Subject: Robot for carrying picking shelves, 1,500 a year

We rent warehouse equipment and need a mobile robot that drives under a storage shelf, lifts it and carries it to a picker. Our units go from site to site, are used hard and get knocked. It should be a middle-priced machine: cost matters, but days off hire cost us more.

Our shelves measure 1,220 x 1,020 mm and weigh up to 1,000 kg loaded. Their centre of gravity may be 1.4 m up and 100 mm off the middle. The underside is 300 mm above the floor, and the legs leave 1,140 x 940 mm clear. Codes on the floor and under the middle of each shelf show the way. The feet must come at least 25 mm off the floor, within 5 s. The shelf must keep its heading while the robot turns, and show the picker another side, a quarter turn in 3.5 s.

We want 1.8 m/s empty and 1.3 m/s with a full shelf, a braking distance under 2 m, and turning on the spot within a 1.25 m circle. Floors have joints and dips of up to 3 mm. Halls are at 5 to 40 °C, and goods on the shelves sometimes leak.

It must work 8 hours on a charge and use our 48 V docks, whose two contacts stand 44 mm apart, 160 mm above the floor, and press with 40 N each. For our vans it may weigh 230 kg at most.

It has to meet ISO 3691-4, and people must be able to stop it from either end. A stalled, unloaded robot must be pushed clear by hand. A flat battery must come out on site with hand tools, and a broken cover must be replaceable by itself.

The designer's answer:

**What the shelf does to the robot**

I calculate with 1,200 kg gross: the shelf, and 200 kg for the robot. Rolling at 2% takes 1,200 x 9.81 x 0.02 = 235 N. The hard case is a quick stop with the shelf raised and its weight 100 mm ahead of the middle. At 0.8 m/s2 the load acts as if it stood a further 0.8 / 9.81 x 1.1 m = 90 mm forward, so 190 mm in all.

The shelf leaves 300 mm of height and 940 mm of width. I take 275 mm and 830 mm over the frame, with both ends drawn as arcs about the centre. It then turns within its own 1,095 mm.

**Grip without jacking up an empty robot**

Two driven wheels at mid-length let it turn on the spot. Stopping 1,200 kg at 0.8 m/s2 takes 960 N, which at a friction of 0.4 needs 2.4 kN on those wheels. Springs set to that force would lift an empty robot of about 2 kN. Six wheels on a rigid frame would leave a driven wheel hanging over a dip.

So each side has a rocker with a driven wheel at its rear and a caster at its front, pivoted 240 mm ahead of the axle. Grip then grows with the load. The pivots take 392 / 632 = 62% of a central load and the wheels 138 / 378 = 37% of that. With the rockers' own weight, this is about a quarter of the total.

The rocker swings 2 degrees each way. A 3 mm dip needs about 0.5 degrees, and a buffer against forward pitching begins at 0.8. In the hard stop each pivot carries about 5.1 kN. With the shelf's weight 100 mm to one side instead, that side's pivot carries about 5.6 kN and its front caster about 3.7 kN, close to the caster's rating of 400 kg. The rocker is welded from S355 plate and a turned hub, and its pivot bore is finished after welding.

**Drive and braking**

Each wheel has a 750 W servo and a 15:1 planetary reducer: 2.39 x 15 x 0.95 = 34 N m rated, 100 peak. Rolling takes 12 N m a wheel, and speeding up at 0.5 m/s2 adds 30, for a few seconds. On a 200 mm wheel, 3,000 rpm gives 2.1 m/s. The reducer's taper roller bearings carry the wheel.

Raised, the shelf holds the chassis down about the rocker pivots with 9,810 x 0.14 = 1,370 N m, and a stop at 0.8 m/s2 tips it with 800 x 1.34 = 1,070 N m. At 1.3 m/s2 the tipping moment would be 1,740 N m, which even with the chassis' own weight leaves almost nothing on the rear casters. So the robot drives at 1.5 m/s and stops at 0.8 when raised, and at 2 m/s and 1.3 when lowered.

**Lifting round an open centre**

The two code cameras need the middle, which rules out a central jack. Four corner screws would leave it free, but in the hard stop one pair would carry most of the load, and all four would have to be kept in step.

I use two cross shafts with four 70 mm levers. A swing of 25.4 degrees each way gives 60 mm. Two tie rods couple the shafts, and two ground posts guide the lift frame. One 28 mm crank drives everything through a 200:1 cycloidal reducer. Shelf and lifted parts weigh about 10.3 kN, which at 31 mm a radian takes 320 N m before friction. The motor gives 2.39 x 200 x 0.8 = 382 N m. At the top the crank stands about 12 degrees short of its dead centre, so the brake holds only about a fifth of that torque.

The connecting rod pushes with about 12 kN. It bends the front shaft, a 36 mm hexagon of 42CrMo4, to about 220 MPa. That is why the shafts run in self-aligning roller bearings, in iron housings.

**Turning the shelf**

A fixed platform could not keep the shelf's heading. A turntable on a four-point slewing ring can, and its 185 mm hole leaves the upper camera its view. The rubber pads begin at a radius of 280 mm, outside the 190 mm at which the load acts in the hard stop.

A full, off-centre shelf has about 221 kg m2, so a quarter turn in 3.5 s takes 221 x 0.51 = 113 N m and friction. A 400 W servo with 180:1 gives 194 N m; half that motor would have to run above its rated torque. A skirt under the rim closes the gap when the table is up.

**One casting for all the seats**

The bearings, reducer, posts and rocker forks need seats that agree with each other. A welded frame with only an 8 mm steel floor would weigh 0.67 m2 x 0.008 x 7,850 = 42 kg before any seat was added. A sand-cast A356 frame, estimated at 31 kg, brings ribs, caster towers and seats in one piece. It wants draft, and ribs thick enough to feed the heavy lands. Lift frame and turntable are cast too.

Levers, links and rockers are laser-cut plate. Levers and links are also milled on both faces, so that they stack to length on their shafts and pins. The small brackets are bent sheet. At 1,500 a year the shell, end panels, lenses and well liner are injection moulded, and the flat side panels are die cut. Motors, reducers, casters, wheels, slewing ring, bearings, bushes, battery, drives and sensors are bought.

**Power, stopping and leaks**

The pack holds 50.4 V x 39 Ah = 1.97 kWh, so the robot may draw 245 W on average over 8 hours. Two stop buttons, two bumper edges and a front laser scanner act on two hard-wired channels. The drives ramp down first; 2.3 s later torque is cut and the spring brakes close.

A trunk of cables runs along each sill: the left one carries the lift drive's supply, the right one the computer's supply and CAN. Loops cross to the rockers and the lift frame, tied at both ends. The gap round the turntable lies above the three large boards, so these sit under drip shields.

**Assembly and service**

Shafts, lift drive and rockers are built on the bench and lowered into the frame. Electronics, lift frame, slewing ring, battery, end panels, bumpers, shell and turntable follow. The shell lifts off over the turntable. A dead pack then comes out to the rear after the end panel, strap and charge bracket: 14 screws with the shell's four, and some plugs.

**Check against the brief**

- Shelf fit: met. The robot is 275 mm high, and about 834 mm wide over its screw heads.
- Codes: the cameras look from 80 mm above the floor and 121 mm below the shelf; reading at these distances, and at 2 m/s, is to be tested.
- Load: not yet shown for 1,000 kg, 1.4 m up and 100 mm off. With the weight to one side, a front caster's estimated 3.7 kN is within a tenth of its 3.9 even on a flat floor, and weight diagonally ahead adds a little, so this waits for the stronger casters below. The frame's wall beside the camera hole sees an estimated 100 MPa at each such lift, so its fatigue life is to be tested.
- Lift: met, 35 mm under the feet in 4 s.
- Heading and quarter turn: met, about 3 s.
- Speed: met, 2 and 1.5 m/s.
- Braking: 1.54 m lowered and 1.41 m raised, so met on clean floors. It needs a friction of about 0.4 lowered and 0.3 raised, and more with the load behind the middle; dusty floors are to be tested.
- Turning circle: met, 1,095 mm.
- 3 mm floors: met for the driven wheels, missed for the casters. With one rear caster over a dip, the other may carry more than its rating under a full shelf. If the frame does not twist, it is 340 / 632 x 9.81 = 5.3 kN with the shelf's weight 100 mm behind the middle, and 0.5 x 1,340 / 632 = 1.1 kN more while speeding up, plus the chassis' share, against 3.9 kN; how much of this the frame's twist takes off is to be tested. In a hard stop with the weight to one side, the same dip leaves about 6.6 kN on that side's pivot and 240 / 378 of it, 4.2 kN, on its front caster. So before release all four casters must be chosen for these loads; the rear ones may take larger wells, and whether the battery and the boards leave room for them is to be checked.
- Temperature, leaks and knocks: to be tested. The lift drive, the computer and the battery also lie under the gap round the turntable, without shields; whether their cases and plugs keep drips out, or need shields too, is to be settled before release.
- 8 hours: to be tested.
- Docks: met for spacing and height, at 44 and 160 mm. The contacts lie about 50 mm behind the bumper's face, so the docks' reach is to be tested. Their 2 x 40 N bend the charge bracket to 80 x 99 / (138 x 2.66² / 6) = 49 MPa, against 235 for its steel: met.
- Mass: met. The budget is 180 kg and the pieces add up to nearer 200, so it will be weighed.
- ISO 3691-4: to be assessed. The rear has only its bumper edge, so the robot reverses only to dock, at 0.1 m/s.
- Stop from either end: met, by a stop button at each.
- Pushing by hand: with a live pack a button opens the brakes, and rolling takes 200 x 9.81 x 0.02 = 39 N; the drag of the wheels' gears and motors comes on top and is to be measured. Missed with a dead pack, when the robot must be lifted by eye bolts in the turntable. Before release it needs a socket through which a hand-held 24 V battery opens both wheel brakes, only while a button is held; how to keep this apart from the drive's brake outputs is to be worked out.
- Battery: met in the open, with hex keys for the 14 screws. From under a shelf the robot must first be pushed out, which with a dead pack needs the brake socket.
- Covers: met for shell, end panels, side panels and light lenses. A bonded lens would cost its end panel when it breaks, so each lies on butyl that stays soft, and is held by four M3 screws with lock nuts. It is changed with the end panel off, after the light board behind it.
- Price: not costed.

The model does not yet include the two changes needed before release: it still has the casters rated at 400 kg, and it lacks the socket for opening the wheel brakes.

Two trade-offs remain for a rental fleet. A wheel change needs the turntable off, because the wheel lifts out upward. The connecting rod's bushes run at about 40 MPa and are wear parts, with an estimated 100,000 full lifts, 12 an hour for 1,000 days of 8 hours, still to be tested.

design.py (build123d, millimetres) builds the pieces and their assembly, and ends with product, the parts list, where each made piece names the folder of its shop programs. Its other words: bodies: what moves as one, the first standing still; joins: how the copies of a body hold; joints: a tree, each at 0 in the pose drawn; stops: copies that meet at the end of a range; loops: pins that close a linkage; couples: gears, screws, belts and cables; rolls: how it runs on the floor; order: each copy with the way it comes from, and how far; show: about six seconds of the product at work; along: threaded on before the wire is fixed; bends: pressed aside as the other moves; carries: the load of its use; yearly: how many are made in a year; spec: the ratings, loads, sizes and flows of such a product; drives: what moves each axis; tools: tool points with their payload; harnesses: wires and cables with their ends, holds and runs, cut to length; tolerances: datums, sizes and fits that matter, by piece. Part 1 of 5:

FILE: design.py
"""Shelf-lifting warehouse robot: two driven wheels, each on a rocker of its own, a crank-and-lever lift and a geared turntable. It drives toward +y."""
import math
from functools import cache

from build123d import *


# ---- Envelope and covers
LENGTH, WIDTH, HEIGHT = 1095, 830, 275
CLEARANCE = 25  # under the frame
SILL_Z, SKIRT_Z = 58, 68  # top of the band along the flanks, and round the ends
WALL = 3.5  # moulded covers
SEAM = 1  # gap between covers
FLANK_X, FLANK_LEAN, WING_TOE = 414, 3, 1  # half width at the sill; the flanks lean in, and the end panels' wings toe in for draft
CROWN, DOME, SHOULDER, CREASE, FOOT = (370, 270), (440, 255), (494, 234), (520, 209), (531, SILL_Z)  # radius and height, down the body
SHOULDER_BLEND, CREASE_BLEND, EDGE_BLEND = 50, 18, 12
CHEEK_Z, CHEEK_Y, CHEEK_SLANT, CHEEK_CORNER, CHEEK_TOP = 41, 200, 24, 36, 222  # the shell's flank: lower edge, its half length, its slanted seams
CHEEK_SCREW_Y, CHEEK_SCREW_Z, CHEEK_HOLE = 178, 51, 6.6  # the wide holes let the shell be centred on the turntable
RECESS_GAP, RECESS_RELIEF = 2, 1.5  # round and behind the cheek, in its cast recess in the sill
CHEEK_PAD, PAD_CUTTER = (175, 16), 7.94  # the cheek lies on a milled pad at each screw: its middle and length
COLLAR_GAP, COLLAR_T, COLLAR_Z, SHELL_TOP = 3, 3, 256, 266  # the shell turns down round the turntable
SIDE_PANEL = [(140, 80), (148, 192), (0, 206)]  # lower corner, upper corner and crown, as y and z
SIDE_PANEL_T = 2
SIDE_SCREWS = [(y * s, z) for y, z in ((132, 88), (139, 184)) for s in (-1, 1)]
PANEL_SCREW_X, PANEL_SCREW_Z, PANEL_SEAT_Y = 161, 80, 500
WING_SCREW, WING_FLANGE_X, WING_SEAT = (399, 250), 391, 22  # a flange along the foot of each wing is screwed to the sill from inside
LEDGE_R, LEDGE_Z = 484, 229  # ledge of the end panels, under the shell's rim
PORT_W, PORT_H, PORT_Z = 92, 54, 160  # charging port
SLOT_W, SLOT_H, SLOT_Z = 300, 18, 110  # scanner slot in the front panel, too low for a hand
# Corner lights, in a plane square to their bearing: u runs toward the flank, v up from their middle
LIGHT_BEARING, LIGHT_Z, LIGHT_BOARD_R, LENS_T = 40, 149, 498, 3.5
LENS_OUTLINE = [(-84, -66, 6), (124, -71, 18), (124, 71, 24), (10, 73, 600), (-74, 67, 14), (-88, 43, 4), (64, 42, 9), (64, -41, 9), (-84, -47, 6)]  # u, v, corner radius
LENS_SCREWS = [(31.6, 92), (48.5, 92), (48.5, 198), (31.6, 198)]  # degrees from the middle, and height; clear of the windows and of the blends
LIGHT_ARM_V, LIGHT_SCREW_U = 57, 14
LIGHT_WINDOWS = [(332, LIGHT_Z - LIGHT_ARM_V, 100, 12), (329, LIGHT_Z + LIGHT_ARM_V, 100, 11), (394, LIGHT_Z, 11, 84)]  # x, z, width, height
LIGHT_BOARD_U, LIGHT_BOARD_BAR, LIGHT_BOARD_ARM = (-70, 96), 19, 13
NICHE_X, NICHE_W, NICHE_H, NICHE_Z, NICHE_R = 317, 114, 64, 151, 493  # recess for the buttons, and how far its floor is from the centre
STOP_U, BUTTON_U = 18, -42
NICHE_SCREWS = [(u, v) for u in (-14, 40) for v in (-21, 21)]  # round the stop button, into its bracket
BUTTON_PLATE, BUTTON_LEG, BUTTON_FOOT, BUTTON_RING = (-22, 56), (42, 78), (473, (50, 70)), 32  # that bracket: end and height of its plate, edges of its leg, screws in its foot, hole round the nut
RELEASE_BEARING, RELEASE_Z = 14, 188  # brake release button in the front panel
CARRIER_R, CARRIER_T, CARRIER_ARC = 531, 4.76, 101  # bumper carrier: inside radius, plate, degrees
CARRIER_SCREWS, CARRIER_SINK, LEAD_HOLE = (-38, -20, 0, 20, 38), 11.4, 10  # degrees from the middle, and two diameters
EDGE_H, EDGE_Z, EDGE_ARC, EDGE_LEAD = 20, 46, 97, 44  # bumper edge; its lead goes in at the last angle

# ---- Turntable
DISC_R, WELL_R, DISC_TURN = 389, 92.5, -6
PAD_T, PAD_IN, PAD_OUT, PAD_GAP, PADS = 4, 280, 387, 7, 12
INNER_PAD_T, INNER_PAD_R, INNER_PAD_GAP, INNER_PADS = 2, 210, 3, 6
PAD_PLUG, PAD_BEAD = 4, 0.3  # the inner pads plug into the counterbores of the turntable's screws, and pull off
DISC_Z = HEIGHT - PAD_T
EYE_BOLT_R, DISC_SEAM = 228, (20, 3.175, 1.5)  # holes for lifting eyes, and the grooves that carry the inner seams out to them
EYE_THREAD, EYE_BOSS = (8, 14), (10, 248)  # for DIN 580 eye bolts, three of which lift the robot; radius and lower face of their bosses
GUARD_R, GUARD_T, GUARD_Z, GUARDS, GUARD_ARC = 385.8, 1.52, (202, 264), 3, 119.8  # skirt that closes the gap under the raised turntable
GUARD_SCREWS, GUARD_SCREW_Z, GUARD_THREAD = (-52.5, -22.5, 22.5, 52.5), 258, (3, 8)  # degrees from a skirt's middle
DISC_SKIN, DISC_RIB_Z, DISC_RIBS, DISC_RIB, DISC_RIM, DISC_HUB = 8, 252, 24, 11, 10, 9  # underside
RING_Z, RING_H, RING_STEP, RING_BORE, RING_RACE = 206, 40, 5, 280, 354  # slewing ring
RING_INNER_PCD, RING_OUTER_PCD, RING_SCREWS = 310, 390, 12
MODULE, RING_TEETH, PINION_TEETH, BACKLASH = 3, 144, 24, 0.2
PINION_BEARING, PINION_Z, PINION_W, PINION_BORE, PINION_RECESS = 70, 212, 32, 20, (30, 6)
PINION_KEY, PINION_KEYWAY = (20, 6, 6), 2.8  # DIN 6885
ANGLE_SEAT_Z, ANGLE_SIZE, ANGLE_PILOT, ANGLE_PCD, ANGLE_INPUT = 190, 80, 60, 90, (55, -60)  # right-angle reducer
HOME_AT, HOME_Z = (160, 215), 244  # home switch
LINER_T, LINER_R, LINER_THROAT, LINER_DEPTH = 2.5, 164, 34, 55
GREASE_X, GREASE_WINDOW = -76, (26, 18)  # way through the liner to the slewing ring's nipple

# ---- Running gear
WHEEL_D, WHEEL_W, TYRE_T, TRACK, WHEEL_WEB = 200, 55, 12, 700, 12
SERVO_750 = dict(size=80, pilot=70, pcd=90, shaft=19, reach=35, screw=5, stator=95, brake=33, encoder=22)  # standard 80 mm servo flange
SERVO_400 = dict(size=60, pilot=50, pcd=70, shaft=14, reach=30, screw=4, stator=80, brake=30, encoder=20)  # standard 60 mm servo flange
SERVO_FLANGE, GLAND_H, SERVO_OUTLET, LEAD_D = 8, 8, (12, 19, 10), {"power": 7.5, "signal": 5}
WHEEL_REDUCER = dict(flange=146, pilot=110, pcd=132, screws=8, body=96, length=45)
LIFT_REDUCER = dict(flange=159, pilot=130, pcd=147, screws=12, body=120, length=50)
REDUCER_NOSE, OUTPUT_D, OUTPUT_PCD, OUTPUT_SPIGOT = 45, 96, 80, 50  # screw and dowel holes to ISO 9409-1-80-6-M8; the lift reducer is ordered with a sliding dowel hole, E7
WHEEL_SEAT_D, LIFT_SEAT_D = (gear["pilot"] + 0.1 for gear in (WHEEL_REDUCER, LIFT_REDUCER))  # milled seats for the reducers' h7 pilots
REDUCER_FLANGE_T, SUN = 8, (9, 20)
WHEEL_RATIO, LIFT_RATIO, TURN_RATIO = 15, 200, 30
CASTER_X, CASTER_Y, FRONT_CASTER = 205, 370, (195, 400)
CASTER_H, CASTER_D, CASTER_TRAIL, CASTER_PLATE, CASTER_HOLES = 105, 75, 22, (104, 72, 12), (84, 48)
BEAM_T, ARM_T = 15.88, 19.05  # the rockers' plate, as rolled
PLATE, LEVER_T = 16, 18  # links and drive arms, and levers: cut from the arms' plate, and milled on both faces to within 0.03
ARM_X, ARM_R, ARM_DEPTH, ARM_STEP, ARM_NOSE = 297, 75, 68, 315, 356
PIVOT_Y, PIVOT_Z, PIVOT_D, PIVOT_BUSH, ROCK = 240, 98, 25, 28, 2
ROCKER_HUB, HUB_SPIGOT, HUB_HOLE = (45, 58), (40, 25), 40.3  # diameter and length of the hub and of its spigot; the hole in the arm
PIVOT_LUGS, PIVOT_LUG_W, PIVOT_TOP, FORK_PLAY = (276, 364), 48, 121, 0.2  # inner and outer face
KEEPER, KEEPER_PITCH, KEEPER_BITE, PULLER_THREAD = (42, 18, 4.76), 24, 2.5, (6, 10)
STOP_Y, STOP_SIZE = (-122, 340), (10, 15)  # steel feet on which the rockers stop
BUFFER_Y, BUFFER_SIZE = -100, (20, 23)  # should the chassis pitch forward, a buffer meets each rocker's tail at 0.8 degrees
BUSH_L, BUSH_WALL, BUSH_ROOT, BUSH_LEAD = 16.5, 1.5, 1.5, 1.5  # the seat's chamfer clears the radius under the flange, to ISO 3547
SIDE_PLAY, RUN_FIT, PRESS_FIT = 0.1, 0.04, 0.04
PLATE_PLAY = 0.5  # along a pin or shaft; the front shaft's four plates and three spacers, turned to within 0.05, stray by 0.27 at most
LUG_PLAY = 0.35  # at each lug of the lift frame; the six plates and three spacers between two lugs stray by 0.33 at most

# ---- Lift
STROKE, LEVER_L, TIE_ARM, LINK_L, CRANK_R = 60, 70, 65, 70, 28
DRIVE_ARM_L, DRIVE_ARM_ANGLE = 64, 75  # the crank's dead centres lie 0.7 beyond the ends of the stroke, so that it can pass over both
LIFT_PIN_Y, SHAFT_Z, CRANK_Y, CRANK_Z = 165, 100, 246, 118
SHAFT_HEX, HEX_FIT, HUB_R, EYE_R, LINK_R = 36, 0.06, 33, 20, 18
LEVER_X, SPACER_TUBE, SHAFT_LAND, SHAFT_GROOVE = 149, (42, 45), 35, (33, 1.6)  # groove to DIN 471
PIN_D, PIN_BUSH, PIN_HEAD, PIN_GROOVE, PIN_TIP = 20, 23, (26, 3), (19, 1.3), 2.5  # groove to DIN 471
CRANK_D, CRANK_T, CRANK_RECESS, CRANK_SINK = 100, 27, 4.5, 9
BEARING = (25, 52, 23)  # sealed spherical roller bearing 22205, which follows the bending of the shafts
HOUSING_X, HOUSING_W, HOUSING_R, HOUSING_L, HOUSING_EAR, HOUSING_BOLTS, HOUSING_DOWELS, HOUSING_LIP = 191, 32, 34, 102, 18, 84, 56, 46
BEARING_SET, BEARING_FLOAT, BEARING_BORE = 2.5, 0.5, BEARING[1] + 0.02  # from the housing's inner face, and to its lip; the ring slides in its H7 seat
BRACKET_R, BRACKET_T, BRACKET_FOOT, BRACKET_SOLE, BRACKET_BOLTS, BRACKET_DOWEL = 82, 25, 50, (80, 116), (98, (12, 38)), 104
BRACKET_EARS = {-1: 64, 1: 24}  # the rear ear takes most of the rod's 12 kN
BRACKET_BLEND, BRACKET_RAMP, BRACKET_STEP = 6, (-76, -30), 85  # the ring blends into the rear ear at its full depth, and thins along a ramp to pass the frame's middle rib
POST_X, POST_D, POST_BUSH, POST_FOOT, POST_BOSS, POST_CAP, POST_THREAD = 254, 25, (28, 20), 62, 100, (36, 4.76), (8, 16)
POST_PLAY, POST_NECK = 0.25, (16, 5)  # the play takes up pitch, lean and warmth of the two posts; a buffer sits on the neck
GUIDE_Z, GUIDE_R, GUIDE_WELL, GUIDE_WEB = (118, 160), 27, 40, 40  # the web is wide enough to feed the solid boss as it freezes
REST_X, REST_Y, REST_SIZE = 206, (172, -158), (25, 20)
DECK, DECK_Z, DECK_HOLE, RAIL_X, RAIL_Z, LUG_W, SPIGOT_H = (440, 384), 188, 125, (182, 219), 162, 44, 3
LUG_FACE, LUG_FACE_TOP, LUG_PIN_L = 215, 168, 50
SWITCH_L, SWITCH_GAP, SWITCH_PLATE_X, SWITCH_FOOT = 60, 1.5, 118, [(102, 138), (88, 138)]
SWITCH_BEYOND, SWITCH_SLOT = 12, 6  # each switch is set in its slot until the edge of a pin's head trips it at the end of the stroke

# ---- Main frame
DRAFT, FLOOR_Z, SEAT_Z, RIM_R, RIM_IN, SILL_IN = 2, 32, 60, 529.5, 520, 404
TOWER_R, TOWER_BORE, TOWER_SEAT, TOWER_Z = 78, 70, 65, 115
WHEEL_WELL = (341, 122, 168)  # middle, width and length; a wheel slides 24 outward off its reducer, and lifts out
ARCH_X, ARCH_T, ARCH_Y, ARCH_Z, ARCH_ROOF = (319, 379.5), 1.52, 108, 214, 43  # wheel arch: edges, sheet, and half span, height and half roof of its middle line
CAMERA_HOLE, BOSS_R = 48, 11
CAMERA_RING = 16  # wall round the camera hole, which carries the middle rib's bending past it
FEED_RIB, BOSS_RIB = 2 * BOSS_R, 16  # ribs through which the risers feed the heavy lands, and the screw bosses
SILL_LAND, SILL_LAND_Y = 25, ((-190, STOP_Y[0]), (100, PIVOT_Y))  # under the tie mounts the sills are this wide, as far as a rib that feeds them
SHEET, COVER_BRACKET, TRAY_T, BRIDGE_T = 2.66, (4.76, 22), 2.28, 3.04  # steel brackets; aluminium tray and bridge
BRIDGE, BRIDGE_FOOT, BRIDGE_SCREWS, CAMERA_SCREWS = (112, 68, 131), 79, (140, 36), (68, 36)
BATTERY, BATTERY_SEAT, BATTERY_FEET, BATTERY_SCREWS, STRAP_W, STRAP_SCREW_X = (244, 206, 142), 35, 4, (160, 80), 30, 143
BATTERY_SKIDS, BATTERY_STOP = (60, 20, 166), (30, 84)  # x, width and length of the pack's skids; x and z of the charge bracket's buffers, which hold it from behind
BATTERY_PAD, BATTERY_GAP = (60, 15, 6), 4  # foam in the tray and the strap, squeezed by a third
BATTERY_HANDLE, HANDLE_Y = (130, 46, 10), 34  # two bails that fold into the lid, and their hinge lines
CHARGE_Y, CHARGE_FOOT, CHARGE_BLOCK, CHARGE_WALL, CHARGE_EARS, CONTACT_PITCH, CONTACT, CONTACT_NUT = -490, (55, -508), (100, 62, 20), 3, 120, 44, (24, 5, 16), 5.2
COVER_FOOT_Y = 478
TRAY_Z, TRAY_POSTS = 145, [(100, 312), (94, COVER_FOOT_Y)]
DRIVE_BOX, DRIVE_SCREWS, WHEEL_DRIVE_AT, LIFT_DRIVE_AT = (120, 86, 34), (100, 100), (0, -148), (-128, 377)
RESISTOR_BOX, RESISTOR_SCREWS, RESISTOR_AT = (48, 40, 26), 58, (102, -180)
BAY_AT, BAY_SCREWS, COMPUTER = (305, -223), (100, 120), (116, 100, 44)
SCANNER_BOX, SCANNER_H, SCANNER_Y, SCANNER_SCREWS = (100, 100, 36), 80, 465, 116
SPEAKER_AT, SPEAKER_SCREWS = (-139, 464), 66
EAR_T = 3  # mounting flanges of the bought boxes
BOARD_T, BOARD_LIFT, BOARD_EDGE = 1.6, 10, 5
POWER_BOARD, SAFETY_BOARD, MOTION_BOARD = (130, 140), (120, 90), (120, 80)
SAFETY_AT, MOTION_AT, FUSE_PEG = (8, 425), (135, 398), (14, -13.6)
LID_T, LID_EAVES, POWER_LID_H, TRAY_LID_H = 1.5, 8, 90, 40  # drip shields over the boards, under the gap round the turntable
SILL_TIE_X, SILL_TIE_Y, SADDLE_H = 397, (-CHEEK_SCREW_Y, STOP_Y[0], 120, CHEEK_SCREW_Y), 5.5  # none beside the wheels, where a trunk is pulled aside for a wheel change
WING_TIE_X = 382  # the trunks pass inside the wings' flanges
LEAD_TIES, LEAD_TIE_PITCH, PILLAR_Y = (119, -127), 16, -90  # the wheel motors' loops end on a land; a pillar carries the other looms over them

# ---- Standard parts
CLEAR = {3: 3.4, 4: 4.5, 5: 5.5, 6: 6.6, 8: 9, 10: 11, 12: 12.5}
PITCH = {3: 0.5, 4: 0.7, 5: 0.8, 6: 1, 8: 1.25, 10: 1.5}
TAP_DRILL = {3: 2.5, 4: 3.3, 5: 4.2, 6: 5, 8: 6.8, 10: 8.5}
COUNTERBORE = {6: 11, 8: 15, 10: 18}
TAPPING_PILOT, CLINCH_HOLE, STOP_HOLE, BUTTON_HOLE = 2.4, 5.4, 22.5, 19.5  # the stop button's hole is to IEC 60947-5-1
DOWEL, DRIVE_DOWEL, DOWEL_PLAY, DOWEL_PRESS = (6, 16), (8, 20), 0.03, 0.02

# ---- Sizes that follow from those above
SWING = math.degrees(math.asin(STROKE / 2 / LEVER_L))
LEVER_REACH = math.sqrt(LEVER_L**2 - (STROKE / 2) ** 2)
SHAFT_Y = (LIFT_PIN_Y - LEVER_REACH, -LIFT_PIN_Y - LEVER_REACH)
TIP_Z = SHAFT_Z - STROKE / 2
LUG_Z = TIP_Z + LINK_L
TIE_Y, TIE_Z = [y + TIE_ARM * STROKE / 2 / LEVER_L for y in SHAFT_Y], SHAFT_Z + TIE_ARM * LEVER_REACH / LEVER_L
ROD_EYE, ROD_EYE_RAISED = ((SHAFT_Y[0] + DRIVE_ARM_L * math.cos(a), SHAFT_Z + DRIVE_ARM_L * math.sin(a)) for a in map(math.radians, (DRIVE_ARM_ANGLE - SWING, DRIVE_ARM_ANGLE + SWING)))
ROD_SPAN = math.dist(ROD_EYE, (CRANK_Y, CRANK_Z))
ROD_L = round((ROD_SPAN + math.dist(ROD_EYE_RAISED, (CRANK_Y, CRANK_Z))) / 2, 1)
CRANK_ANGLE = math.degrees(math.atan2(ROD_EYE[1] - CRANK_Z, ROD_EYE[0] - CRANK_Y) - math.acos((ROD_SPAN**2 + CRANK_R**2 - ROD_L**2) / (2 * ROD_SPAN * CRANK_R)))
CRANK_PIN = (CRANK_Y + CRANK_R * math.cos(math.radians(CRANK_ANGLE)), CRANK_Z + CRANK_R * math.sin(math.radians(CRANK_ANGLE)))
ROD_ANGLE = math.degrees(math.atan2(CRANK_PIN[1] - ROD_EYE[1], CRANK_PIN[0] - ROD_EYE[0]))
STEP = SIDE_PLAY + BUSH_WALL  # from a lever's face to its link's
TIE_X, LINK_X, ROD_X = LEVER_X - STEP - PLATE, LEVER_X + LEVER_T + STEP, PLATE + STEP
FORK_GAP = PLATE + 2 * STEP  # between the two drive arms; the left one begins at the middle of the shaft
FORK_W = FORK_GAP + 2 * PLATE
LUG_X = LINK_X + PLATE + BUSH_WALL + LUG_PLAY
CRANK_X = ROD_X - STEP - CRANK_T
LIFT_SEAT_X = CRANK_X - REDUCER_NOSE
PIN_GRIP, SHAFT_GRIP = LEVER_T + STEP + PLATE + PLATE_PLAY, LEVER_X + LEVER_T + PLATE_PLAY / 2
SWITCH_Z = (TIP_Z - SWITCH_BEYOND, TIP_Z + STROKE + SWITCH_BEYOND)
HUB_X = ARM_X + ARM_T - HUB_SPIGOT[1]
PIVOT_GAP = (HUB_X - BUSH_WALL - FORK_PLAY, HUB_X + ROCKER_HUB[1] + BUSH_WALL + FORK_PLAY)
PIVOT_L = PIVOT_LUGS[1] - PIVOT_LUGS[0]
STOP_X, RIB_X = ARM_X + 10, HOUSING_X + HOUSING_W / 2
POST_L = GUIDE_Z[1] + STROKE + POST_NECK[1] - POST_FOOT
REST_Z = GUIDE_Z[0] - REST_SIZE[1]
RING_TOP = RING_Z + RING_H
GEAR_CENTRES = MODULE * (RING_TEETH + PINION_TEETH) / 2
PINION_AT = (GEAR_CENTRES * math.cos(math.radians(PINION_BEARING)), GEAR_CENTRES * math.sin(math.radians(PINION_BEARING)))
HOME_R = math.hypot(*HOME_AT)
TRAY_TOP = TRAY_Z + TRAY_T
BATTERY_Y = CHARGE_Y + SHEET + BUFFER_SIZE[1] + BATTERY[1] / 2
PANEL_STEP_Y = CARRIER_R * math.cos(math.radians(CARRIER_ARC / 2)) - 12
POWER_TOP, BOARD_TOP = (z + BOARD_LIFT + BOARD_T for z in (SEAT_Z, TRAY_Z))


# ---- Helpers
UP = (Align.CENTER, Align.CENTER, Align.MIN)
DOWN = (Align.CENTER, Align.CENTER, Align.MAX)
SIDES, HANDS = (-1, 1), ("left", "right")
X, Y, Z = Vector(1, 0, 0), Vector(0, 1, 0), Vector(0, 0, 1)


def sin(degrees):
    return math.sin(math.radians(degrees))


def cos(degrees):
    return math.cos(math.radians(degrees))


def tan(degrees):
    return math.tan(math.radians(degrees))


def polar(radius, degrees):
    return radius * cos(degrees), radius * sin(degrees)


def circle_of(diameter, count, start=0):
    return [polar(diameter / 2, start + 360 * k / count) for k in range(count)]


def corners(width, depth, centre=(0, 0)):
    return [(centre[0] + i * width / 2, centre[1] + j * depth / 2) for i, j in ((-1, -1), (1, -1), (1, 1), (-1, 1))]


def both(*points):
    """The points and their twins on the other side of the robot."""
    return [(s * p[0], *p[1:]) for p in points for s in SIDES]


def rounded_outline(points):
    """A face through corners (x, y, radius)."""
    with BuildSketch() as flat:
        Polygon(*[p[:2] for p in points], align=None)
        for x, y, radius in points:
            if radius:
                fillet(flat.vertices().sort_by_distance((x, y, 0))[0], radius)
    return flat.sketch


def sharp(flat):
    """The vertices at which an outline has a corner."""
    ends = [(tuple(edge @ end), edge % end) for edge in flat.edges() for end in (0, 1)]
    ways = [(v, [way for at, way in ends if math.dist(at, tuple(v)) < 0.001]) for v in flat.vertices()]
    return [v for v, (a, b, *_) in ways if a.cross(b).length > 0.02]


def light_plane(radius, side=1, z=LIGHT_Z):
    """The plane of a rear corner light, facing out."""
    normal = Vector(side * sin(LIGHT_BEARING), -cos(LIGHT_BEARING), 0)
    return Plane(normal * radius + Vector(0, 0, z), x_dir=Vector(0, 0, 1).cross(normal), z_dir=normal)


def flank_plane(side=1):
    """The outside of a flank, facing out; its y is the height."""
    return Plane((side * (FLANK_X + SILL_Z * tan(FLANK_LEAN)), 0, 0), x_dir=(0, side, 0), z_dir=(side * cos(FLANK_LEAN), 0, sin(FLANK_LEAN)))


def across(x, y, z, side=1):
    """A place whose z runs across the robot toward that side, with its y up."""
    return Plane((x, y, z), x_dir=(0, side, 0), z_dir=(side, 0, 0)).location


def radial(radius, bearing, z):
    """A place on the rear end, so many degrees right of its middle, with its z outward."""
    return Rot(0, 0, bearing) * Plane((0, -radius, z), x_dir=(1, 0, 0), z_dir=(0, -1, 0)).location


def turned(*profile):
    """A solid of revolution about z through points (radius, z)."""
    with BuildPart() as body:
        with BuildSketch(Plane.XZ):
            Polygon(*profile, align=None)
        revolve(axis=Axis.Z)
    return body.part


@cache
def tapped(size, depth):
    """A blind tapped hole under z = 0; the tap drill goes three pitches further."""
    core, floor = TAP_DRILL[size] / 2, -depth - 3 * PITCH[size]
    return turned((0, 0), (size / 2, 0), (size / 2, -depth), (core, -depth), (core, floor), (0, floor))


@cache
def seat(diameter, depth, lead=0.5):
    """A bore under z = 0 with its lead-in chamfer."""
    r = diameter / 2
    return turned((0, 0), (r + lead, 0), (r, -lead), (r, -depth), (0, -depth))


def through_seat(diameter, depth, lead=0.5):
    """A bore under z = 0 with a lead-in chamfer at each end."""
    r = diameter / 2
    return turned((0, 0), (r + lead, 0), (r, -lead), (r, lead - depth), (r + lead, -depth), (0, -depth))


def dowel_hole(dowel, play=0):
    return seat(dowel[0] + play, dowel[1] / 2 + 2, 0.3)


def cast_pocket(face, depth, blend=3):
    """The sand that stands in a pocket: drafted from its mouth, and rounded at its floor."""
    with BuildPart() as pocket:
        extrude(face, amount=depth, taper=DRAFT)
        fillet(pocket.faces().sort_by(Axis((0, 0, 0), face.normal_at()))[-1].edges(), blend)
    return pocket.part


def bent_strip(path, thickness, y0, y1):
    """Sheet along a middle line of corners (x, z), bent to an inside radius of one thickness."""
    ways = [(Vector(b) - Vector(a)).normalized() for a, b in zip(path, path[1:])]
    legs = list(zip(path, ways[:1] + ways, ways + ways[-1:]))
    face = [(Vector(p) + Z.cross(a + b) * s * thickness / 2 / (1 + a.dot(b)), s * a.cross(b).Z) for s in SIDES for p, a, b in legs[::-s]]
    section = rounded_outline([(p.X, p.Y, thickness * (1 if turn > 0 else 2 if turn < 0 else 0)) for p, turn in face])
    with BuildPart() as strip:
        with BuildSketch(Plane.XZ.offset(-y1)):
            add(section)
        extrude(amount=y1 - y0, dir=(0, -1, 0))
    return strip.part


def gear_outline(teeth, thinning):
    """Involute teeth of 20 degrees; one tooth is centred on +x."""
    pitch = MODULE * teeth / 2
    base, root, tip = pitch * cos(20), pitch - 1.25 * MODULE, pitch + MODULE

    def half_angle(r):
        pressure = math.acos(min(base / r, 1))
        return math.degrees((math.pi * MODULE / 2 - thinning) / 2 / pitch + tan(20) - math.radians(20) - math.tan(pressure) + pressure)

    start = max(base, root)
    radii = [start + (tip - start) * f for f in (0, 0.15, 0.4, 0.7, 1)]
    with BuildSketch() as outline:
        with BuildLine():
            for k in range(teeth):
                middle = 360 * k / teeth
                for s in SIDES:
                    Spline(*[polar(r, middle + s * half_angle(r)) for r in radii])
                    if root < base:
                        Line(polar(root, middle + s * half_angle(base)), polar(base, middle + s * half_angle(base)))
                CenterArc((0, 0), tip, middle - half_angle(tip), 2 * half_angle(tip))
                CenterArc((0, 0), root, middle + half_angle(start), 360 / teeth - 2 * half_angle(start))
        make_face()
    return outline.sketch


# ---- Hole patterns
REAR_CASTERS, FRONT_CASTERS = both((CASTER_X, -CASTER_Y)), both(FRONT_CASTER)
REAR_CASTER_HOLES, FRONT_CASTER_HOLES = ([p for at in pair for p in corners(*CASTER_HOLES, at)] for pair in (REAR_CASTERS, FRONT_CASTERS))
HOUSING_HOLES, DOWEL_HOLES = (both(*[(RIB_X, y + s * pitch / 2) for y in SHAFT_Y for s in SIDES]) for pitch in (HOUSING_BOLTS, HOUSING_DOWELS))
BRACKET_HOLES = [(LIFT_SEAT_X + x, CRANK_Y + s * BRACKET_BOLTS[0]) for s in SIDES for x in BRACKET_BOLTS[1]]
BRACKET_DOWELS, OUTPUT_DOWEL = [(LIFT_SEAT_X + BRACKET_FOOT / 2, CRANK_Y + s * BRACKET_DOWEL) for s in SIDES], polar(OUTPUT_PCD / 2, 150)
POSTS, RESTS, STOPS = both((POST_X, SHAFT_Y[0])), both(*[(REST_X, y) for y in REST_Y]), both(*[(STOP_X, y) for y in STOP_Y])
BRIDGE_HOLES, BATTERY_HOLES = corners(*BRIDGE_SCREWS), corners(*BATTERY_SCREWS, (0, BATTERY_Y))
COVER_HOLES, CHARGE_HOLES = both((PANEL_SCREW_X, -COVER_FOOT_Y), (PANEL_SCREW_X, COVER_FOOT_Y)), both(CHARGE_FOOT)
TRAY_HOLES, STRAP_HOLES, SCANNER_HOLES = both(*TRAY_POSTS), both((STRAP_SCREW_X, -CASTER_Y)), both((SCANNER_SCREWS / 2, SCANNER_Y))
POWER_AT = (-BAY_AT[0], BAY_AT[1])
COMPUTER_HOLES, POWER_HOLES = corners(*BAY_SCREWS, BAY_AT), corners(*BAY_SCREWS, POWER_AT)
WHEEL_DRIVE_HOLES, LIFT_DRIVE_HOLES = corners(*DRIVE_SCREWS, WHEEL_DRIVE_AT), corners(*DRIVE_SCREWS, LIFT_DRIVE_AT)
SPEAKER_HOLES, RESISTOR_HOLES = ([(x + s * pitch / 2, y) for s in SIDES] for (x, y), pitch in ((SPEAKER_AT, SPEAKER_SCREWS), (RESISTOR_AT, RESISTOR_SCREWS)))
BOARD_HOLES = [p for (w, d), at in ((SAFETY_BOARD, SAFETY_AT), (MOTION_BOARD, MOTION_AT)) for p in corners(w - 2 * BOARD_EDGE, d - 2 * BOARD_EDGE, at)]
REDUCER_HOLES, LIFT_REDUCER_HOLES = (circle_of(gear["pcd"], gear["screws"], 180 / gear["screws"]) for gear in (WHEEL_REDUCER, LIFT_REDUCER))
OUTPUT_HOLES = circle_of(OUTPUT_PCD, 6)
RING_INNER_HOLES, RING_OUTER_HOLES, LINER_HOLES = circle_of(RING_INNER_PCD, RING_SCREWS, 15), circle_of(RING_OUTER_PCD, RING_SCREWS, 15), circle_of(RING_INNER_PCD, 4)
ANGLE_HOLES = [(PINION_AT[0] + x, PINION_AT[1] + y) for x, y in circle_of(ANGLE_PCD, 4, 45)]
LINK_SPOTS = [(s, y) for y in (LIFT_PIN_Y, -LIFT_PIN_Y) for s in SIDES]
PIVOTS, LUG_PINS = [across(s * PIVOT_LUGS[1], PIVOT_Y, PIVOT_Z, s) for s in SIDES], [across(s * LUG_FACE, y, LUG_Z, s) for s, y in LINK_SPOTS]
FORK_EYE = Rot(0, 0, DRIVE_ARM_ANGLE + 90) * Pos(0, -DRIVE_ARM_L)  # on a drive arm, with its y toward the hub
FORK_PIN = across(FORK_W, SHAFT_Y[0], SHAFT_Z) * Rot(0, 0, -SWING) * FORK_EYE
KEPT_PINS = [*PIVOTS, *LUG_PINS, FORK_PIN]
PIVOT_KEEPER, LUG_KEEPER = (Pos(0, way * ((d + KEEPER[1]) / 2 - KEEPER_BITE)) for d, way in ((PIVOT_D, -1), (PIN_D, 1)))
KEEPERS, KEEPER_HOLES = [pin * (PIVOT_KEEPER if k < 2 else LUG_KEEPER) for k, pin in enumerate(KEPT_PINS)], [Pos(s * KEEPER_PITCH / 2, 0) for s in SIDES]
KEEPER_PLACES, LUG_KEEPER_PLACES = ([keeper * hole for keeper in keepers for hole in KEEPER_HOLES] for keepers in (KEEPERS[:2], KEEPERS[2:6]))
GUARD_TURNS = [180 / DISC_RIBS + 360 * k / GUARDS for k in range(GUARDS)]
GUARD_PLACES = [radial(GUARD_R, turn + a, GUARD_SCREW_Z) for turn in GUARD_TURNS for a in GUARD_SCREWS]
CARRIER_PLACES = [radial(CARRIER_R, end + a, EDGE_Z) for end in (0, 180) for a in CARRIER_SCREWS]
LEAD_PLACES = [radial(CARRIER_R, end + EDGE_LEAD, EDGE_Z) for end in (0, 180)]
CHEEK_PLACES = [flank_plane(s).location * Pos(k * CHEEK_SCREW_Y, CHEEK_SCREW_Z, -WALL) for s in SIDES for k in SIDES]
UNIT_HOLES = WHEEL_DRIVE_HOLES + COMPUTER_HOLES + SCANNER_HOLES + RESISTOR_HOLES
BUFFERS, PILLARS = both((STOP_X, BUFFER_Y)), both((RIB_X, PILLAR_Y))
ARCH_HOLES, WING_HOLES = corners(2 * COMPUTER_HOLES[1][0], -2 * STOP_Y[0]), corners(2 * WING_SCREW[0], 2 * WING_SCREW[1])
BUTTON_BRACKETS, BUTTON_FEET = [Rot(0, 0, end + LIGHT_BEARING - 90) for end in (0, 180)], [(BUTTON_FOOT[0], u) for u in BUTTON_FOOT[1]]
BUTTON_FOOT_HOLES = [tuple((bracket * Pos(hole)).position)[:2] for bracket in BUTTON_BRACKETS for hole in BUTTON_FEET]
SILL_HOLES, FOOT_THREAD = ARCH_HOLES + WING_HOLES + BUTTON_FOOT_HOLES, (5, 12)
SILL_TIES = [(WING_TIE_X, -WING_SCREW[1]), *[(SILL_TIE_X, y) for y in SILL_TIE_Y], (WING_TIE_X, WING_SCREW[1])]
FRAME_TAPS = [  # thread, its depth, height of the face, places
    (10, 20, SEAT_Z, BRACKET_HOLES),
    (8, 22, SEAT_Z, HOUSING_HOLES + STOPS),
    (6, 14, SEAT_Z, TRAY_HOLES),
    (6, 20, SEAT_Z, BUFFERS),
    (6, 20, REST_Z, RESTS),
    (*FOOT_THREAD, SEAT_Z, BRIDGE_HOLES + COVER_HOLES + CHARGE_HOLES + SWITCH_FOOT),
    (4, 10, SEAT_Z, UNIT_HOLES),
    (3, 8, SEAT_Z, POWER_HOLES),
]


# ---- Covers
@cache
def skin(grow=0.0, toe=0):
    """The body's outer form, grown or shrunk all round; with toe its flanks close in toward the rear."""
    hem = (FOOT[0] + (FOOT[0] - CREASE[0]) * FOOT[1] / (CREASE[1] - FOOT[1]), 0)
    dome = Edge.make_three_point_arc(CROWN, DOME, SHOULDER)
    bevel, wall = (Vector(CREASE) - Vector(SHOULDER)).normalized(), (Vector(hem) - Vector(CREASE)).normalized()
    ways = [(CROWN, dome % 0, dome % 0), (dome @ 0.5, dome % 0.5, dome % 0.5), (SHOULDER, dome % 1, bevel), (CREASE, bevel, wall), (hem, wall, wall)]
    crown, middle, shoulder, crease, hem = (Vector(p) + Vector(0, 0, grow / (1 + a.dot(b))).cross(a + b) for p, a, b in ways)
    with BuildPart() as form:
        with BuildSketch(Plane.YZ) as section:
            with BuildLine():
                ThreePointArc(crown, middle, shoulder)
                Polyline(shoulder, crease, hem, (0, hem.Y), (0, crown.Y), crown)
            make_face()
            for corner, radius in ((shoulder, SHOULDER_BLEND), (crease, CREASE_BLEND)):
                fillet(section.vertices().sort_by_distance(corner)[0], radius + grow)
        revolve(axis=Axis.Z)
        for side in SIDES:
            flank = Plane((side * FLANK_X, -CHEEK_Y, SILL_Z), z_dir=(side, -tan(toe), tan(FLANK_LEAN)))
            with Locations(flank.offset(grow)):
                Box(2 * LENGTH, 2 * LENGTH, WIDTH, align=UP, mode=Mode.SUBTRACT)
        flanks = [f for f in form.faces().filter_by(GeomType.PLANE) if abs(f.normal_at().X) > 0.9]
        fillet([e for f in flanks for e in f.edges() if e.center().Z > CLEARANCE], EDGE_BLEND + grow)
    return form.part


@cache
def shell_zone(grow=0.0):
    """The share of the skin that is the top shell's: the dome and the two cheeks."""
    top_y = CHEEK_Y + (CHEEK_TOP - CHEEK_Z) * tan(CHEEK_SLANT)
    half = [(CHEEK_Y, CHEEK_Z, CHEEK_CORNER), (top_y, CHEEK_TOP, 0), (LENGTH, CHEEK_TOP, 0), (LENGTH, HEIGHT + 20, 0)]
    outline = rounded_outline(half + [(-y, z, r) for y, z, r in reversed(half)])
    with BuildPart() as zone:
        with BuildSketch(Plane.YZ):
            add(outline)
            if grow:
                offset(amount=grow, kind=Kind.INTERSECTION)
        extrude(amount=WIDTH, both=True)
        rim = SHOULDER[0] + grow
        Cone(rim - SHOULDER[1] * tan(2), rim + (HEIGHT + 10 - SHOULDER[1]) * tan(2), HEIGHT + 10, align=UP, mode=Mode.INTERSECT)
    return zone.part


@cache
def shell_moulding():
    outer, inner, zone, mouth, depth = skin(), skin(-WALL), shell_zone(), DISC_R + COLLAR_GAP, SHELL_TOP - COLLAR_Z
    with BuildPart() as room:
        add(inner)
        with Locations((0, 0, COLLAR_Z)):
            Cone(mouth + COLLAR_T - depth * tan(DRAFT), mouth + COLLAR_T, depth, align=UP, mode=Mode.SUBTRACT)
    with BuildPart() as shell:
        add(outer)
        add(room.part, mode=Mode.SUBTRACT)
        split(bisect_by=Plane.XY.offset(SHELL_TOP), keep=Keep.BOTTOM)
        with Locations((0, 0, COLLAR_Z)):
            Cone(mouth + depth * tan(DRAFT), mouth, depth, align=UP, mode=Mode.SUBTRACT)
        add(zone, mode=Mode.INTERSECT)
    return shell.part


def make_top_shell():
    moulding = shell_moulding()
    with BuildPart() as shell:
        add(moulding)
        with BuildSketch(*[flank_plane(side).offset(1) for side in SIDES]):
            with Locations(*both((CHEEK_SCREW_Y, CHEEK_SCREW_Z))):
                Circle(CHEEK_HOLE / 2)
            with Locations(*SIDE_SCREWS):
                Circle(CLEAR[3] / 2)
        extrude(amount=-WALL - 2, mode=Mode.SUBTRACT)
    return shell.part


def make_side_panel():
    low, high, crown = SIDE_PANEL
    with BuildPart() as panel:
        with BuildSketch() as flat:
            with BuildLine():
                Polyline((-high[0], high[1]), (-low[0], low[1]), low, high)
                ThreePointArc(high, crown, (-high[0], high[1]))
            make_face()
            fillet(flat.vertices(), 6)
            with Locations(*SIDE_SCREWS):
                Circle(CLEAR[3] / 2, mode=Mode.SUBTRACT)
        extrude(amount=SIDE_PANEL_T)
    return panel.part


def niche(grow=0.0):
    """The recess for the buttons: drawn along y, with a floor that faces the corner."""
    with BuildPart() as recess:
        with BuildSketch(Plane.XZ.offset(480)):
            with Locations((NICHE_X, NICHE_Z)):
                RectangleRounded(NICHE_W + 2 * grow, NICHE_H + 2 * grow, 9 + grow)
        extrude(amount=-200, taper=1)
        split(bisect_by=light_plane(NICHE_R - grow), keep=Keep.TOP)
    return recess.part


def screw_seats(grow=0.0):
    """Flat dimples for the two screws of an end panel."""
    with BuildPart() as seats:
        with Locations(Plane.XZ.offset(PANEL_SEAT_Y - grow)):
            with Locations(*both((PANEL_SCREW_X, PANEL_SCREW_Z))):
                Cone(6 + grow, 7 + grow, 20, align=UP)
    return seats.part


def wing_flanges():
    """They stiffen the wings, and taper toward the flat seats of their screws."""
    root, (heel, tip) = -PANEL_STEP_Y - 2, (-WING_SCREW[1] + s * WING_SEAT / 2 for s in SIDES)
    top = [(y, SEAT_Z + WALL + (heel + WING_SEAT / 4 - y) * tan(0.6)) for y in (tip, root)]
    with BuildPart() as flanges:
        with BuildSketch(Plane.YZ.offset(WING_FLANGE_X)):
            Polygon((root, SEAT_Z - (heel - root) * tan(0.6)), (heel, SEAT_Z), (tip, SEAT_Z), *top, align=None)
        extrude(amount=FLANK_X - WALL - WING_FLANGE_X)
        split(bisect_by=Plane((WING_FLANGE_X, root, 0), z_dir=(1, -tan(WING_TOE), 0)))
        mirror(about=Plane.YZ)
    return flanges.part


@cache
def panel_outside():
    outer, recess, seats = skin(0, WING_TOE), niche(), screw_seats()
    with BuildPart() as form:
        add(outer)
        add([recess, seats], mode=Mode.SUBTRACT)
    return form.part


@cache
def panel_moulding(width, height, z):
    """An end panel as it leaves the mould, with its middle window."""
    outer, inner, zone, recess, seats = panel_outside(), skin(-WALL, WING_TOE), shell_zone(SEAM), niche(WALL), screw_seats(WALL)
    flanges = wing_flanges()
    with BuildPart() as ledge:
        with BuildSketch(Plane.YZ):
            Polygon((-CREASE[0], LEDGE_Z - 3.5), (-LEDGE_R, LEDGE_Z - 2.3), (-LEDGE_R, LEDGE_Z - 0.4), (-SHOULDER[0] - SEAM, LEDGE_Z), (-CREASE[0], LEDGE_Z + 12), align=None)
        revolve(axis=Axis.Z, revolution_arc=28)
        mirror(about=Plane.YZ)
        add(outer, mode=Mode.INTERSECT)
    with BuildPart() as panel:
        with BuildPart(mode=Mode.PRIVATE) as room:
            add(inner)
            add([recess, seats], mode=Mode.SUBTRACT)
        add(outer)
        add(room.part, mode=Mode.SUBTRACT)
        with Locations((0, 0, SILL_Z + 0.5)):  # leaves a small flat for the gate at the tip of the lower edge
            Box(LENGTH, FOOT[0] - 1, HEIGHT, align=(Align.CENTER, Align.MAX, Align.MIN), mode=Mode.INTERSECT)
        add(zone, mode=Mode.SUBTRACT)
        add(ledge.part)
        add(flanges)
        with BuildSketch(Plane.YZ):  # the lower edge steps up over the bumper carrier
            Polygon((-LENGTH / 2, 0), (-CHEEK_Y, 0), (-CHEEK_Y, SILL_Z + 2), (-PANEL_STEP_Y, SILL_Z + 0.6), (-PANEL_STEP_Y - 1, SKIRT_Z + 2.5), (-LENGTH / 2, SKIRT_Z + 0.2), align=None)
        extrude(amount=WIDTH, both=True, mode=Mode.SUBTRACT)
        for x, level, w, h in [(0, z, width, height)] + both(*LIGHT_WINDOWS):
            with BuildSketch(Plane.XZ.offset(math.sqrt((CREASE[0] - 14) ** 2 - (abs(x) + w / 2) ** 2))):
                with Locations((x, level)):
                    RectangleRounded(w, h + 1, 4)
            extrude(amount=150, taper=0.6, mode=Mode.SUBTRACT)
        with BuildSketch(Plane.XZ.offset(PANEL_SEAT_Y)):
            with Locations(*both((PANEL_SCREW_X, PANEL_SCREW_Z))):
                Circle(CLEAR[4] / 2)
        extrude(amount=-WALL, mode=Mode.SUBTRACT)
    return panel.part


def end_panel(*window):
    moulding = panel_moulding(*window)
    with BuildPart() as panel:
        add(moulding)
        with BuildSketch(light_plane(NICHE_R + 1, z=NICHE_Z)):
            for u, hole in ((STOP_U, STOP_HOLE), (BUTTON_U, BUTTON_HOLE)):
                with Locations((u, 0)):
                    Circle(hole / 2)
            with Locations(*NICHE_SCREWS):
                Circle(CLEAR[4] / 2)
        extrude(amount=-WALL - 2, mode=Mode.SUBTRACT)
        with Locations(*[(x, y, SEAT_Z + WALL) for x, y in WING_HOLES[:2]]):
            Hole(CHEEK_HOLE / 2, WALL + 1)
        with Locations(*[place * Pos(0, 0, 1) for place in LENS_PLACES[1] + LENS_PLACES[-1]]):
            Hole(CLEAR[3] / 2, WALL + 2)
    return panel.part


def make_rear_panel():
    return end_panel(PORT_W, PORT_H, PORT_Z)


END_LEAN = math.degrees(math.atan2(FOOT[0] - CREASE[0], CREASE[1] - FOOT[1]))

def on_end(bearing, z):
    """A place on the outside of the rear end, square to its leaning wall."""
    return radial(FOOT[0] - (z - FOOT[1]) * tan(END_LEAN), bearing, z) * Rot(-END_LEAN, 0, 0)


RELEASE = on_end(RELEASE_BEARING, RELEASE_Z)
LENS_PLACES = {s: [on_end(s * bearing, z) for bearing, z in LENS_SCREWS] for s in SIDES}


def make_front_panel():
    drilled = end_panel(SLOT_W, SLOT_H, SLOT_Z)
    with BuildPart() as panel:
        add(drilled)
        with Locations(RELEASE):
            Hole(BUTTON_HOLE / 2, WALL + 1)
    return panel.part


@cache
def make_right_lens():
    """Stands on the plane of its light board."""
    plane = light_plane(LIGHT_BOARD_R)
    outer, inner, middle = (plane.to_local_coords(skin(grow, WING_TOE)) for grow in (LENS_T, 0, LENS_T / 2))
    outline = rounded_outline(LENS_OUTLINE)
    with BuildPart() as lens:
        with BuildSketch(Plane.XY.offset(-25)):
            add(outline)
        extrude(amount=70, taper=0.6)
        add(outer, mode=Mode.INTERSECT)
        add(inner, mode=Mode.SUBTRACT)
        with BuildPart():  # two bosses carry the light board
            with Locations(*[(LIGHT_SCREW_U, s * LIGHT_ARM_V) for s in SIDES]):
                Cone(3, 3.4, 40, align=UP)
            add(middle, mode=Mode.INTERSECT)
        for side, depth in ((-1, 26), (1, 19)):
            with Locations((LIGHT_SCREW_U, side * LIGHT_ARM_V)):
                Cone(TAPPING_PILOT / 2, TAPPING_PILOT / 2 - depth * tan(0.5), depth, align=UP, mode=Mode.SUBTRACT)
        with Locations(*[plane.location.inverse() * place * Pos(0, 0, LENS_T + 1) for place in LENS_PLACES[1]]):  # drilled after moulding
            Hole(CLEAR[3] / 2, LENS_T + 2)
    return lens.part


def make_left_lens():
    right = make_right_lens()
    with BuildPart() as lens:
        mirror(right, about=Plane.YZ)
    return lens.part

def sector_pad(inner, outer, count, gap, thickness, corner):
    with BuildPart() as pad:
        with BuildSketch() as flat:
            Circle(outer)
            Circle(inner, mode=Mode.SUBTRACT)
            with Locations((-gap / 2 / sin(180 / count), 0)):
                Polygon((0, 0), polar(2 * outer, 180 - 180 / count), polar(2 * outer, 180 + 180 / count), align=None, mode=Mode.INTERSECT)
            fillet(flat.vertices(), corner)
        extrude(amount=thickness)
    return pad.part


def make_outer_pad():
    return sector_pad(PAD_IN, PAD_OUT, PADS, PAD_GAP, PAD_T, 4)


def make_inner_pad():
    sector, r = sector_pad(WELL_R + 1, INNER_PAD_R, INNER_PADS, INNER_PAD_GAP, INNER_PAD_T, 2), COUNTERBORE[8] / 2 + PRESS_FIT
    beaded = turned((r - 2, 0), (r, 0), (r, 2.5 - PAD_PLUG), (r + PAD_BEAD, 1.5 - PAD_PLUG), (r - PAD_BEAD, -PAD_PLUG), (r - 1.8, -PAD_PLUG))
    with BuildPart() as pad:
        add(sector)
        with Locations(*[polar(RING_OUTER_PCD / 2, 180 + s * 180 / RING_SCREWS) for s in SIDES]):
            add(beaded)
    return pad.part


# ---- Main frame and rockers
RIB_SHIFT = BOSS_R - BOSS_RIB / 2  # sets a rib flush with one side of its boss
BAY_RIB_X = [x - RIB_SHIFT for x, _ in COMPUTER_HOLES[:2]]  # leaves room for sand beside the lands of the wings
FRAME_RIBS = [  # x0, y0, x1, y1, width; each has its twin on the other side
    (RIB_X, -CASTER_Y, RIB_X, PIVOT_Y + 30, 38),
    (RIB_X, PIVOT_Y, RIB_X, FRONT_CASTER[1], 16),
    (0, SHAFT_Y[0], POST_X, SHAFT_Y[0], 30),
    (0, SHAFT_Y[1], RIB_X, SHAFT_Y[1], BOSS_RIB),
    (RIB_X, SHAFT_Y[1], WIDTH / 2, SHAFT_Y[1], 12),
    (RIB_X, STOP_Y[0], WIDTH / 2, STOP_Y[0], FEED_RIB),
    (STOP_X, STOP_Y[0], STOP_X, BUFFER_Y, FEED_RIB),
    (*ARCH_HOLES[2], WIDTH / 2, ARCH_HOLES[2][1], FEED_RIB),
    (LEAD_TIES[0], LEAD_TIES[1] - LEAD_TIE_PITCH / 2, RIB_X, LEAD_TIES[1] - LEAD_TIE_PITCH / 2, FEED_RIB),
    *[(WIDTH / 2 - SILL_LAND, y0, WIDTH / 2, y1, SILL_LAND) for y0, y1 in SILL_LAND_Y],
    (RIB_X, PIVOT_Y, PIVOT_LUGS[1] + 10, PIVOT_Y, 60),
    (RIB_X, PIVOT_Y - 6, WIDTH / 2, PIVOT_Y - 6, 12),
    (STOP_X, PIVOT_Y, STOP_X, RIM_IN, BOSS_RIB),
    (0, CRANK_Y + BRACKET_BOLTS[0], FRONT_CASTER[0], CRANK_Y + BRACKET_BOLTS[0], 22),
    (*TRAY_POSTS[0], TRAY_POSTS[0][0], CRANK_Y + BRACKET_BOLTS[0], 2 * BOSS_R),
    (0, 0, 0, RIM_R, 18),
    *[(x, y, x, math.copysign(RIM_R, y), 2 * BOSS_R) for x, y in (COVER_HOLES + CHARGE_HOLES)[1::2]],
    (0, COVER_FOOT_Y - RIB_SHIFT, TRAY_POSTS[1][0], COVER_FOOT_Y - RIB_SHIFT, BOSS_RIB),
    (WHEEL_DRIVE_HOLES[2][0], SHAFT_Y[1], *WHEEL_DRIVE_HOLES[2], BOSS_RIB),
    *[(x, STOP_Y[0], x, COMPUTER_HOLES[0][1], BOSS_RIB) for x in BAY_RIB_X],
]
FRAME_PADS = [  # x, y, width, length of the machined seats
    *both(*[(RIB_X, y, HOUSING_W + 2, HOUSING_L) for y in SHAFT_Y]),
    *[(LIFT_SEAT_X + BRACKET_FOOT / 2, CRANK_Y + s * BRACKET_BOLTS[0], BRACKET_FOOT + 2, 34) for s in SIDES],
    *both((BRIDGE_SCREWS[0] / 2, 0, 26, 56)),
    (96, SWITCH_FOOT[0][1], 32, 20),
]
FRAME_BOSSES = COVER_HOLES + CHARGE_HOLES + TRAY_HOLES + UNIT_HOLES + POWER_HOLES + BUFFERS
FORK_LUGS = both(*[((a + b) / 2, PIVOT_Y, b - a) for a, b in ((PIVOT_LUGS[0] - 2.5, PIVOT_GAP[0] + 4), (PIVOT_GAP[1] - 4, PIVOT_LUGS[1] + 4))])  # x, y, width as cast


def frame_bays():
    """What the ribs and bosses leave open of the tub."""
    with BuildSketch() as bays:
        Circle(RIM_IN)
        Rectangle(2 * SILL_IN, LENGTH, mode=Mode.INTERSECT)
        lands = [(s * (x0 + x1) / 2, (y0 + y1) / 2, abs(x1 - x0) or w, abs(y1 - y0) or w) for x0, y0, x1, y1, w in FRAME_RIBS for s in SIDES]
        lands += both((231, SHAFT_Y[0], 46, 54), (65, 0, 42, 62), (PANEL_SCREW_X + 29, COVER_FOOT_Y, 80, 70))
        lands += [(-31, CRANK_Y + s * BRACKET_BOLTS[0] - back / 2, 62, 44 + back) for s, back in ((-1, 20), (1, 0))]
        lands += [(99, SWITCH_FOOT[0][1] - 9, 44, 40), (-TRAY_POSTS[0][0], 210, 12, 210)]
        lands += [(x, y - 24, 2 * BOSS_R, 48) for x, y in RESISTOR_HOLES] + [(RESISTOR_HOLES[0][0] - BOSS_R, RESISTOR_AT[1] + BOSS_R - 30, 2 * BOSS_R, 60)]
        lands += both((*LEAD_TIES, 23, 2 * LEAD_TIE_PITCH + 6), *[(WING_TIE_X + 9, s * WING_SCREW[1], 34, 40) for s in SIDES])
        lands += [(s * BAY_RIB_X[1], s * (COMPUTER_HOLES[1][1] - 8), BOSS_RIB, 56) for s in SIDES]  # to the feet of the button brackets
        for x, y, w, d in lands:
            with Locations((x, y)):
                Rectangle(w, d, mode=Mode.SUBTRACT)
        for width, casters in ((10, REAR_CASTERS), (110, FRONT_CASTERS)):  # each caster well is tied to the rim
            with Locations(*[Pos(x, y) * Rot(0, 0, math.degrees(math.atan2(y, x))) * Pos(TOWER_R, 0) for x, y in casters]):
                Rectangle(60, width, mode=Mode.SUBTRACT)
        with Locations(*[bracket * Pos(BUTTON_FOOT[0], sum(BUTTON_FOOT[1]) / 2) for bracket in BUTTON_BRACKETS]):
            SlotCenterToCenter(math.dist(*BUTTON_FEET) + 4, 2 * BOSS_R, rotation=90, mode=Mode.SUBTRACT)
        rounds = [(TOWER_R, REAR_CASTERS), (TOWER_R + 1, FRONT_CASTERS), (CAMERA_HOLE + CAMERA_RING, [(0, 0)]), (30, POSTS), (BOSS_R + 2, STOPS), (BOSS_R, FRAME_BOSSES + ARCH_HOLES)]
        for radius, places in rounds:
            with Locations(*places):
                Circle(radius, mode=Mode.SUBTRACT)
    return bays.faces()


@cache
def frame_pockets():
    """Drafted, with round corners; the small fillets along their floors are left to the pattern shop."""
    return [extrude(Pos(0, 0, SILL_Z) * -bay.fillet_2d(5, sharp(bay)), amount=SILL_Z - FLOOR_Z, taper=DRAFT) for bay in frame_bays()]


def caster_wells():
    with BuildPart() as wells:
        with Locations(*[(x, y, CLEARANCE) for x, y in REAR_CASTERS]):
            Cone(TOWER_BORE + 1.5, TOWER_BORE - 1, CASTER_H - 2 - CLEARANCE, align=UP)
        chamfer(wells.edges().group_by(Axis.Z)[-1], 3)
    return list(wells.solids())


def battery_bosses(stock=0):
    """The battery stands on the floor of the tub, clear of the turntable's skirt."""
    boss = turned((0, FLOOR_Z), (BOSS_R, FLOOR_Z), (BOSS_R - (BATTERY_SEAT + stock - FLOOR_Z) * tan(10), BATTERY_SEAT + stock), (0, BATTERY_SEAT + stock))
    return [Pos(x, y) * boss for x, y in BATTERY_HOLES]


def frame_block(stock=0):
    """The cast frame before its pockets and rear caster wells, with that much stock on the faces to be machined."""
    zone, inner = shell_zone(RECESS_GAP), skin(-WALL - RECESS_RELIEF)
    with BuildPart() as recess:  # the shell's cheeks lie in the sills
        add(zone)
        add(inner, mode=Mode.SUBTRACT)
        with BuildSketch(Plane.XY.offset(CHEEK_Z - RECESS_GAP - 1)):
            with Locations(*corners(2 * (FLANK_X - WALL), 2 * CHEEK_PAD[0])):
                Rectangle(6, CHEEK_PAD[1])
        extrude(amount=SEAT_Z - CHEEK_Z + RECESS_GAP, taper=DRAFT, mode=Mode.SUBTRACT)
    with BuildPart() as frame:
        with BuildSketch(Plane.XY.offset(CLEARANCE)) as plan:
            Circle(RIM_R)
            Rectangle(WIDTH, LENGTH, mode=Mode.INTERSECT)
            fillet(plan.vertices(), 6)
        extrude(amount=SILL_Z - CLEARANCE, taper=1.2)
        with Locations(*[(x, y, SILL_Z) for x, y in POSTS]):
            Cone(23, 21.5, POST_BOSS + stock - SILL_Z, align=UP)
        with Locations(*[(x, y, SILL_Z) for x, y in RESTS]):
            Cone(14, 12.8, REST_Z + stock - SILL_Z, align=UP)
        with Locations(*[(x, y, SILL_Z) for x, y in PILLARS]):
            Cone(14, 12.5, TOWER_Z - SILL_Z, align=UP)
        with BuildSketch(Plane.XY.offset(SILL_Z)):
            for x, y, width in FORK_LUGS:
                with Locations((x, y)):
                    RectangleRounded(width, PIVOT_LUG_W + 3, 5)
        extrude(amount=PIVOT_TOP - SILL_Z, taper=1.5)
        roots = [w for f in frame.faces().filter_by(Plane.XY) if abs(f.center().Z - SILL_Z) < 0.01 for w in f.inner_wires()]
        stems = POSTS + RESTS + PILLARS + [lug[:2] for lug in FORK_LUGS]
        chamfer([e for w in roots if any((w.bounding_box().center() - Vector(x, y, SILL_Z)).length < 0.5 for x, y in stems) for e in w.edges()], 3)
        with Locations(*[(x, y, SILL_Z) for x, y in REAR_CASTERS]):  # cast as high as the lugs, so that the casting lies flat on its back
            height = (PIVOT_TOP if stock else TOWER_Z) - SILL_Z
            Cone(TOWER_R - 0.5, TOWER_R - 0.5 - height * tan(1.5), height, align=UP)
        with BuildSketch(Plane.XY.offset(SILL_Z)):
            for x, y, w, d in FRAME_PADS:
                with Locations((x, y)):
                    RectangleRounded(w, d, 4)
            with Locations(*FRAME_BOSSES, *SILL_HOLES, *STOPS):
                Circle(BOSS_R - 2)
        extrude(amount=SEAT_Z + stock - SILL_Z, taper=5)
        for place in CARRIER_PLACES:  # pads for the bumper carriers
            with BuildPart():
                with BuildSketch(Plane.XY.offset(CLEARANCE)):
                    with Locations(Rot(0, 0, math.degrees(math.atan2(place.position.Y, place.position.X))) * Pos(CARRIER_R - 2, 0)):
                        Rectangle(10, 36)
                extrude(amount=SILL_Z - CLEARANCE, taper=1.5)
                if not stock:
                    Cylinder(CARRIER_R, HEIGHT, mode=Mode.INTERSECT)
        with BuildSketch(Plane.XY.offset(CLEARANCE)):
            Circle(CAMERA_HOLE)
            with Locations(*FRONT_CASTERS):
                Circle(TOWER_BORE)
            with Locations(*both((WHEEL_WELL[0], 0))):
                RectangleRounded(*WHEEL_WELL[1:], 10)
        extrude(amount=SILL_Z + 1 - CLEARANCE, taper=-DRAFT, mode=Mode.SUBTRACT)
        with BuildSketch(Plane.YZ) as saddle:  # the long ribs dip under the wheel motors
            with Locations((0, SILL_Z)):
                Trapezoid(92, 22, 80, rotation=180)
            fillet(saddle.vertices().group_by(Axis.Y)[0], 4)
        for side in SIDES:
            extrude(saddle.sketch.moved(Pos(side * RIB_X, 0, 0)), amount=22, both=True, mode=Mode.SUBTRACT)
        add(recess.part, mode=Mode.SUBTRACT)
    return frame.part
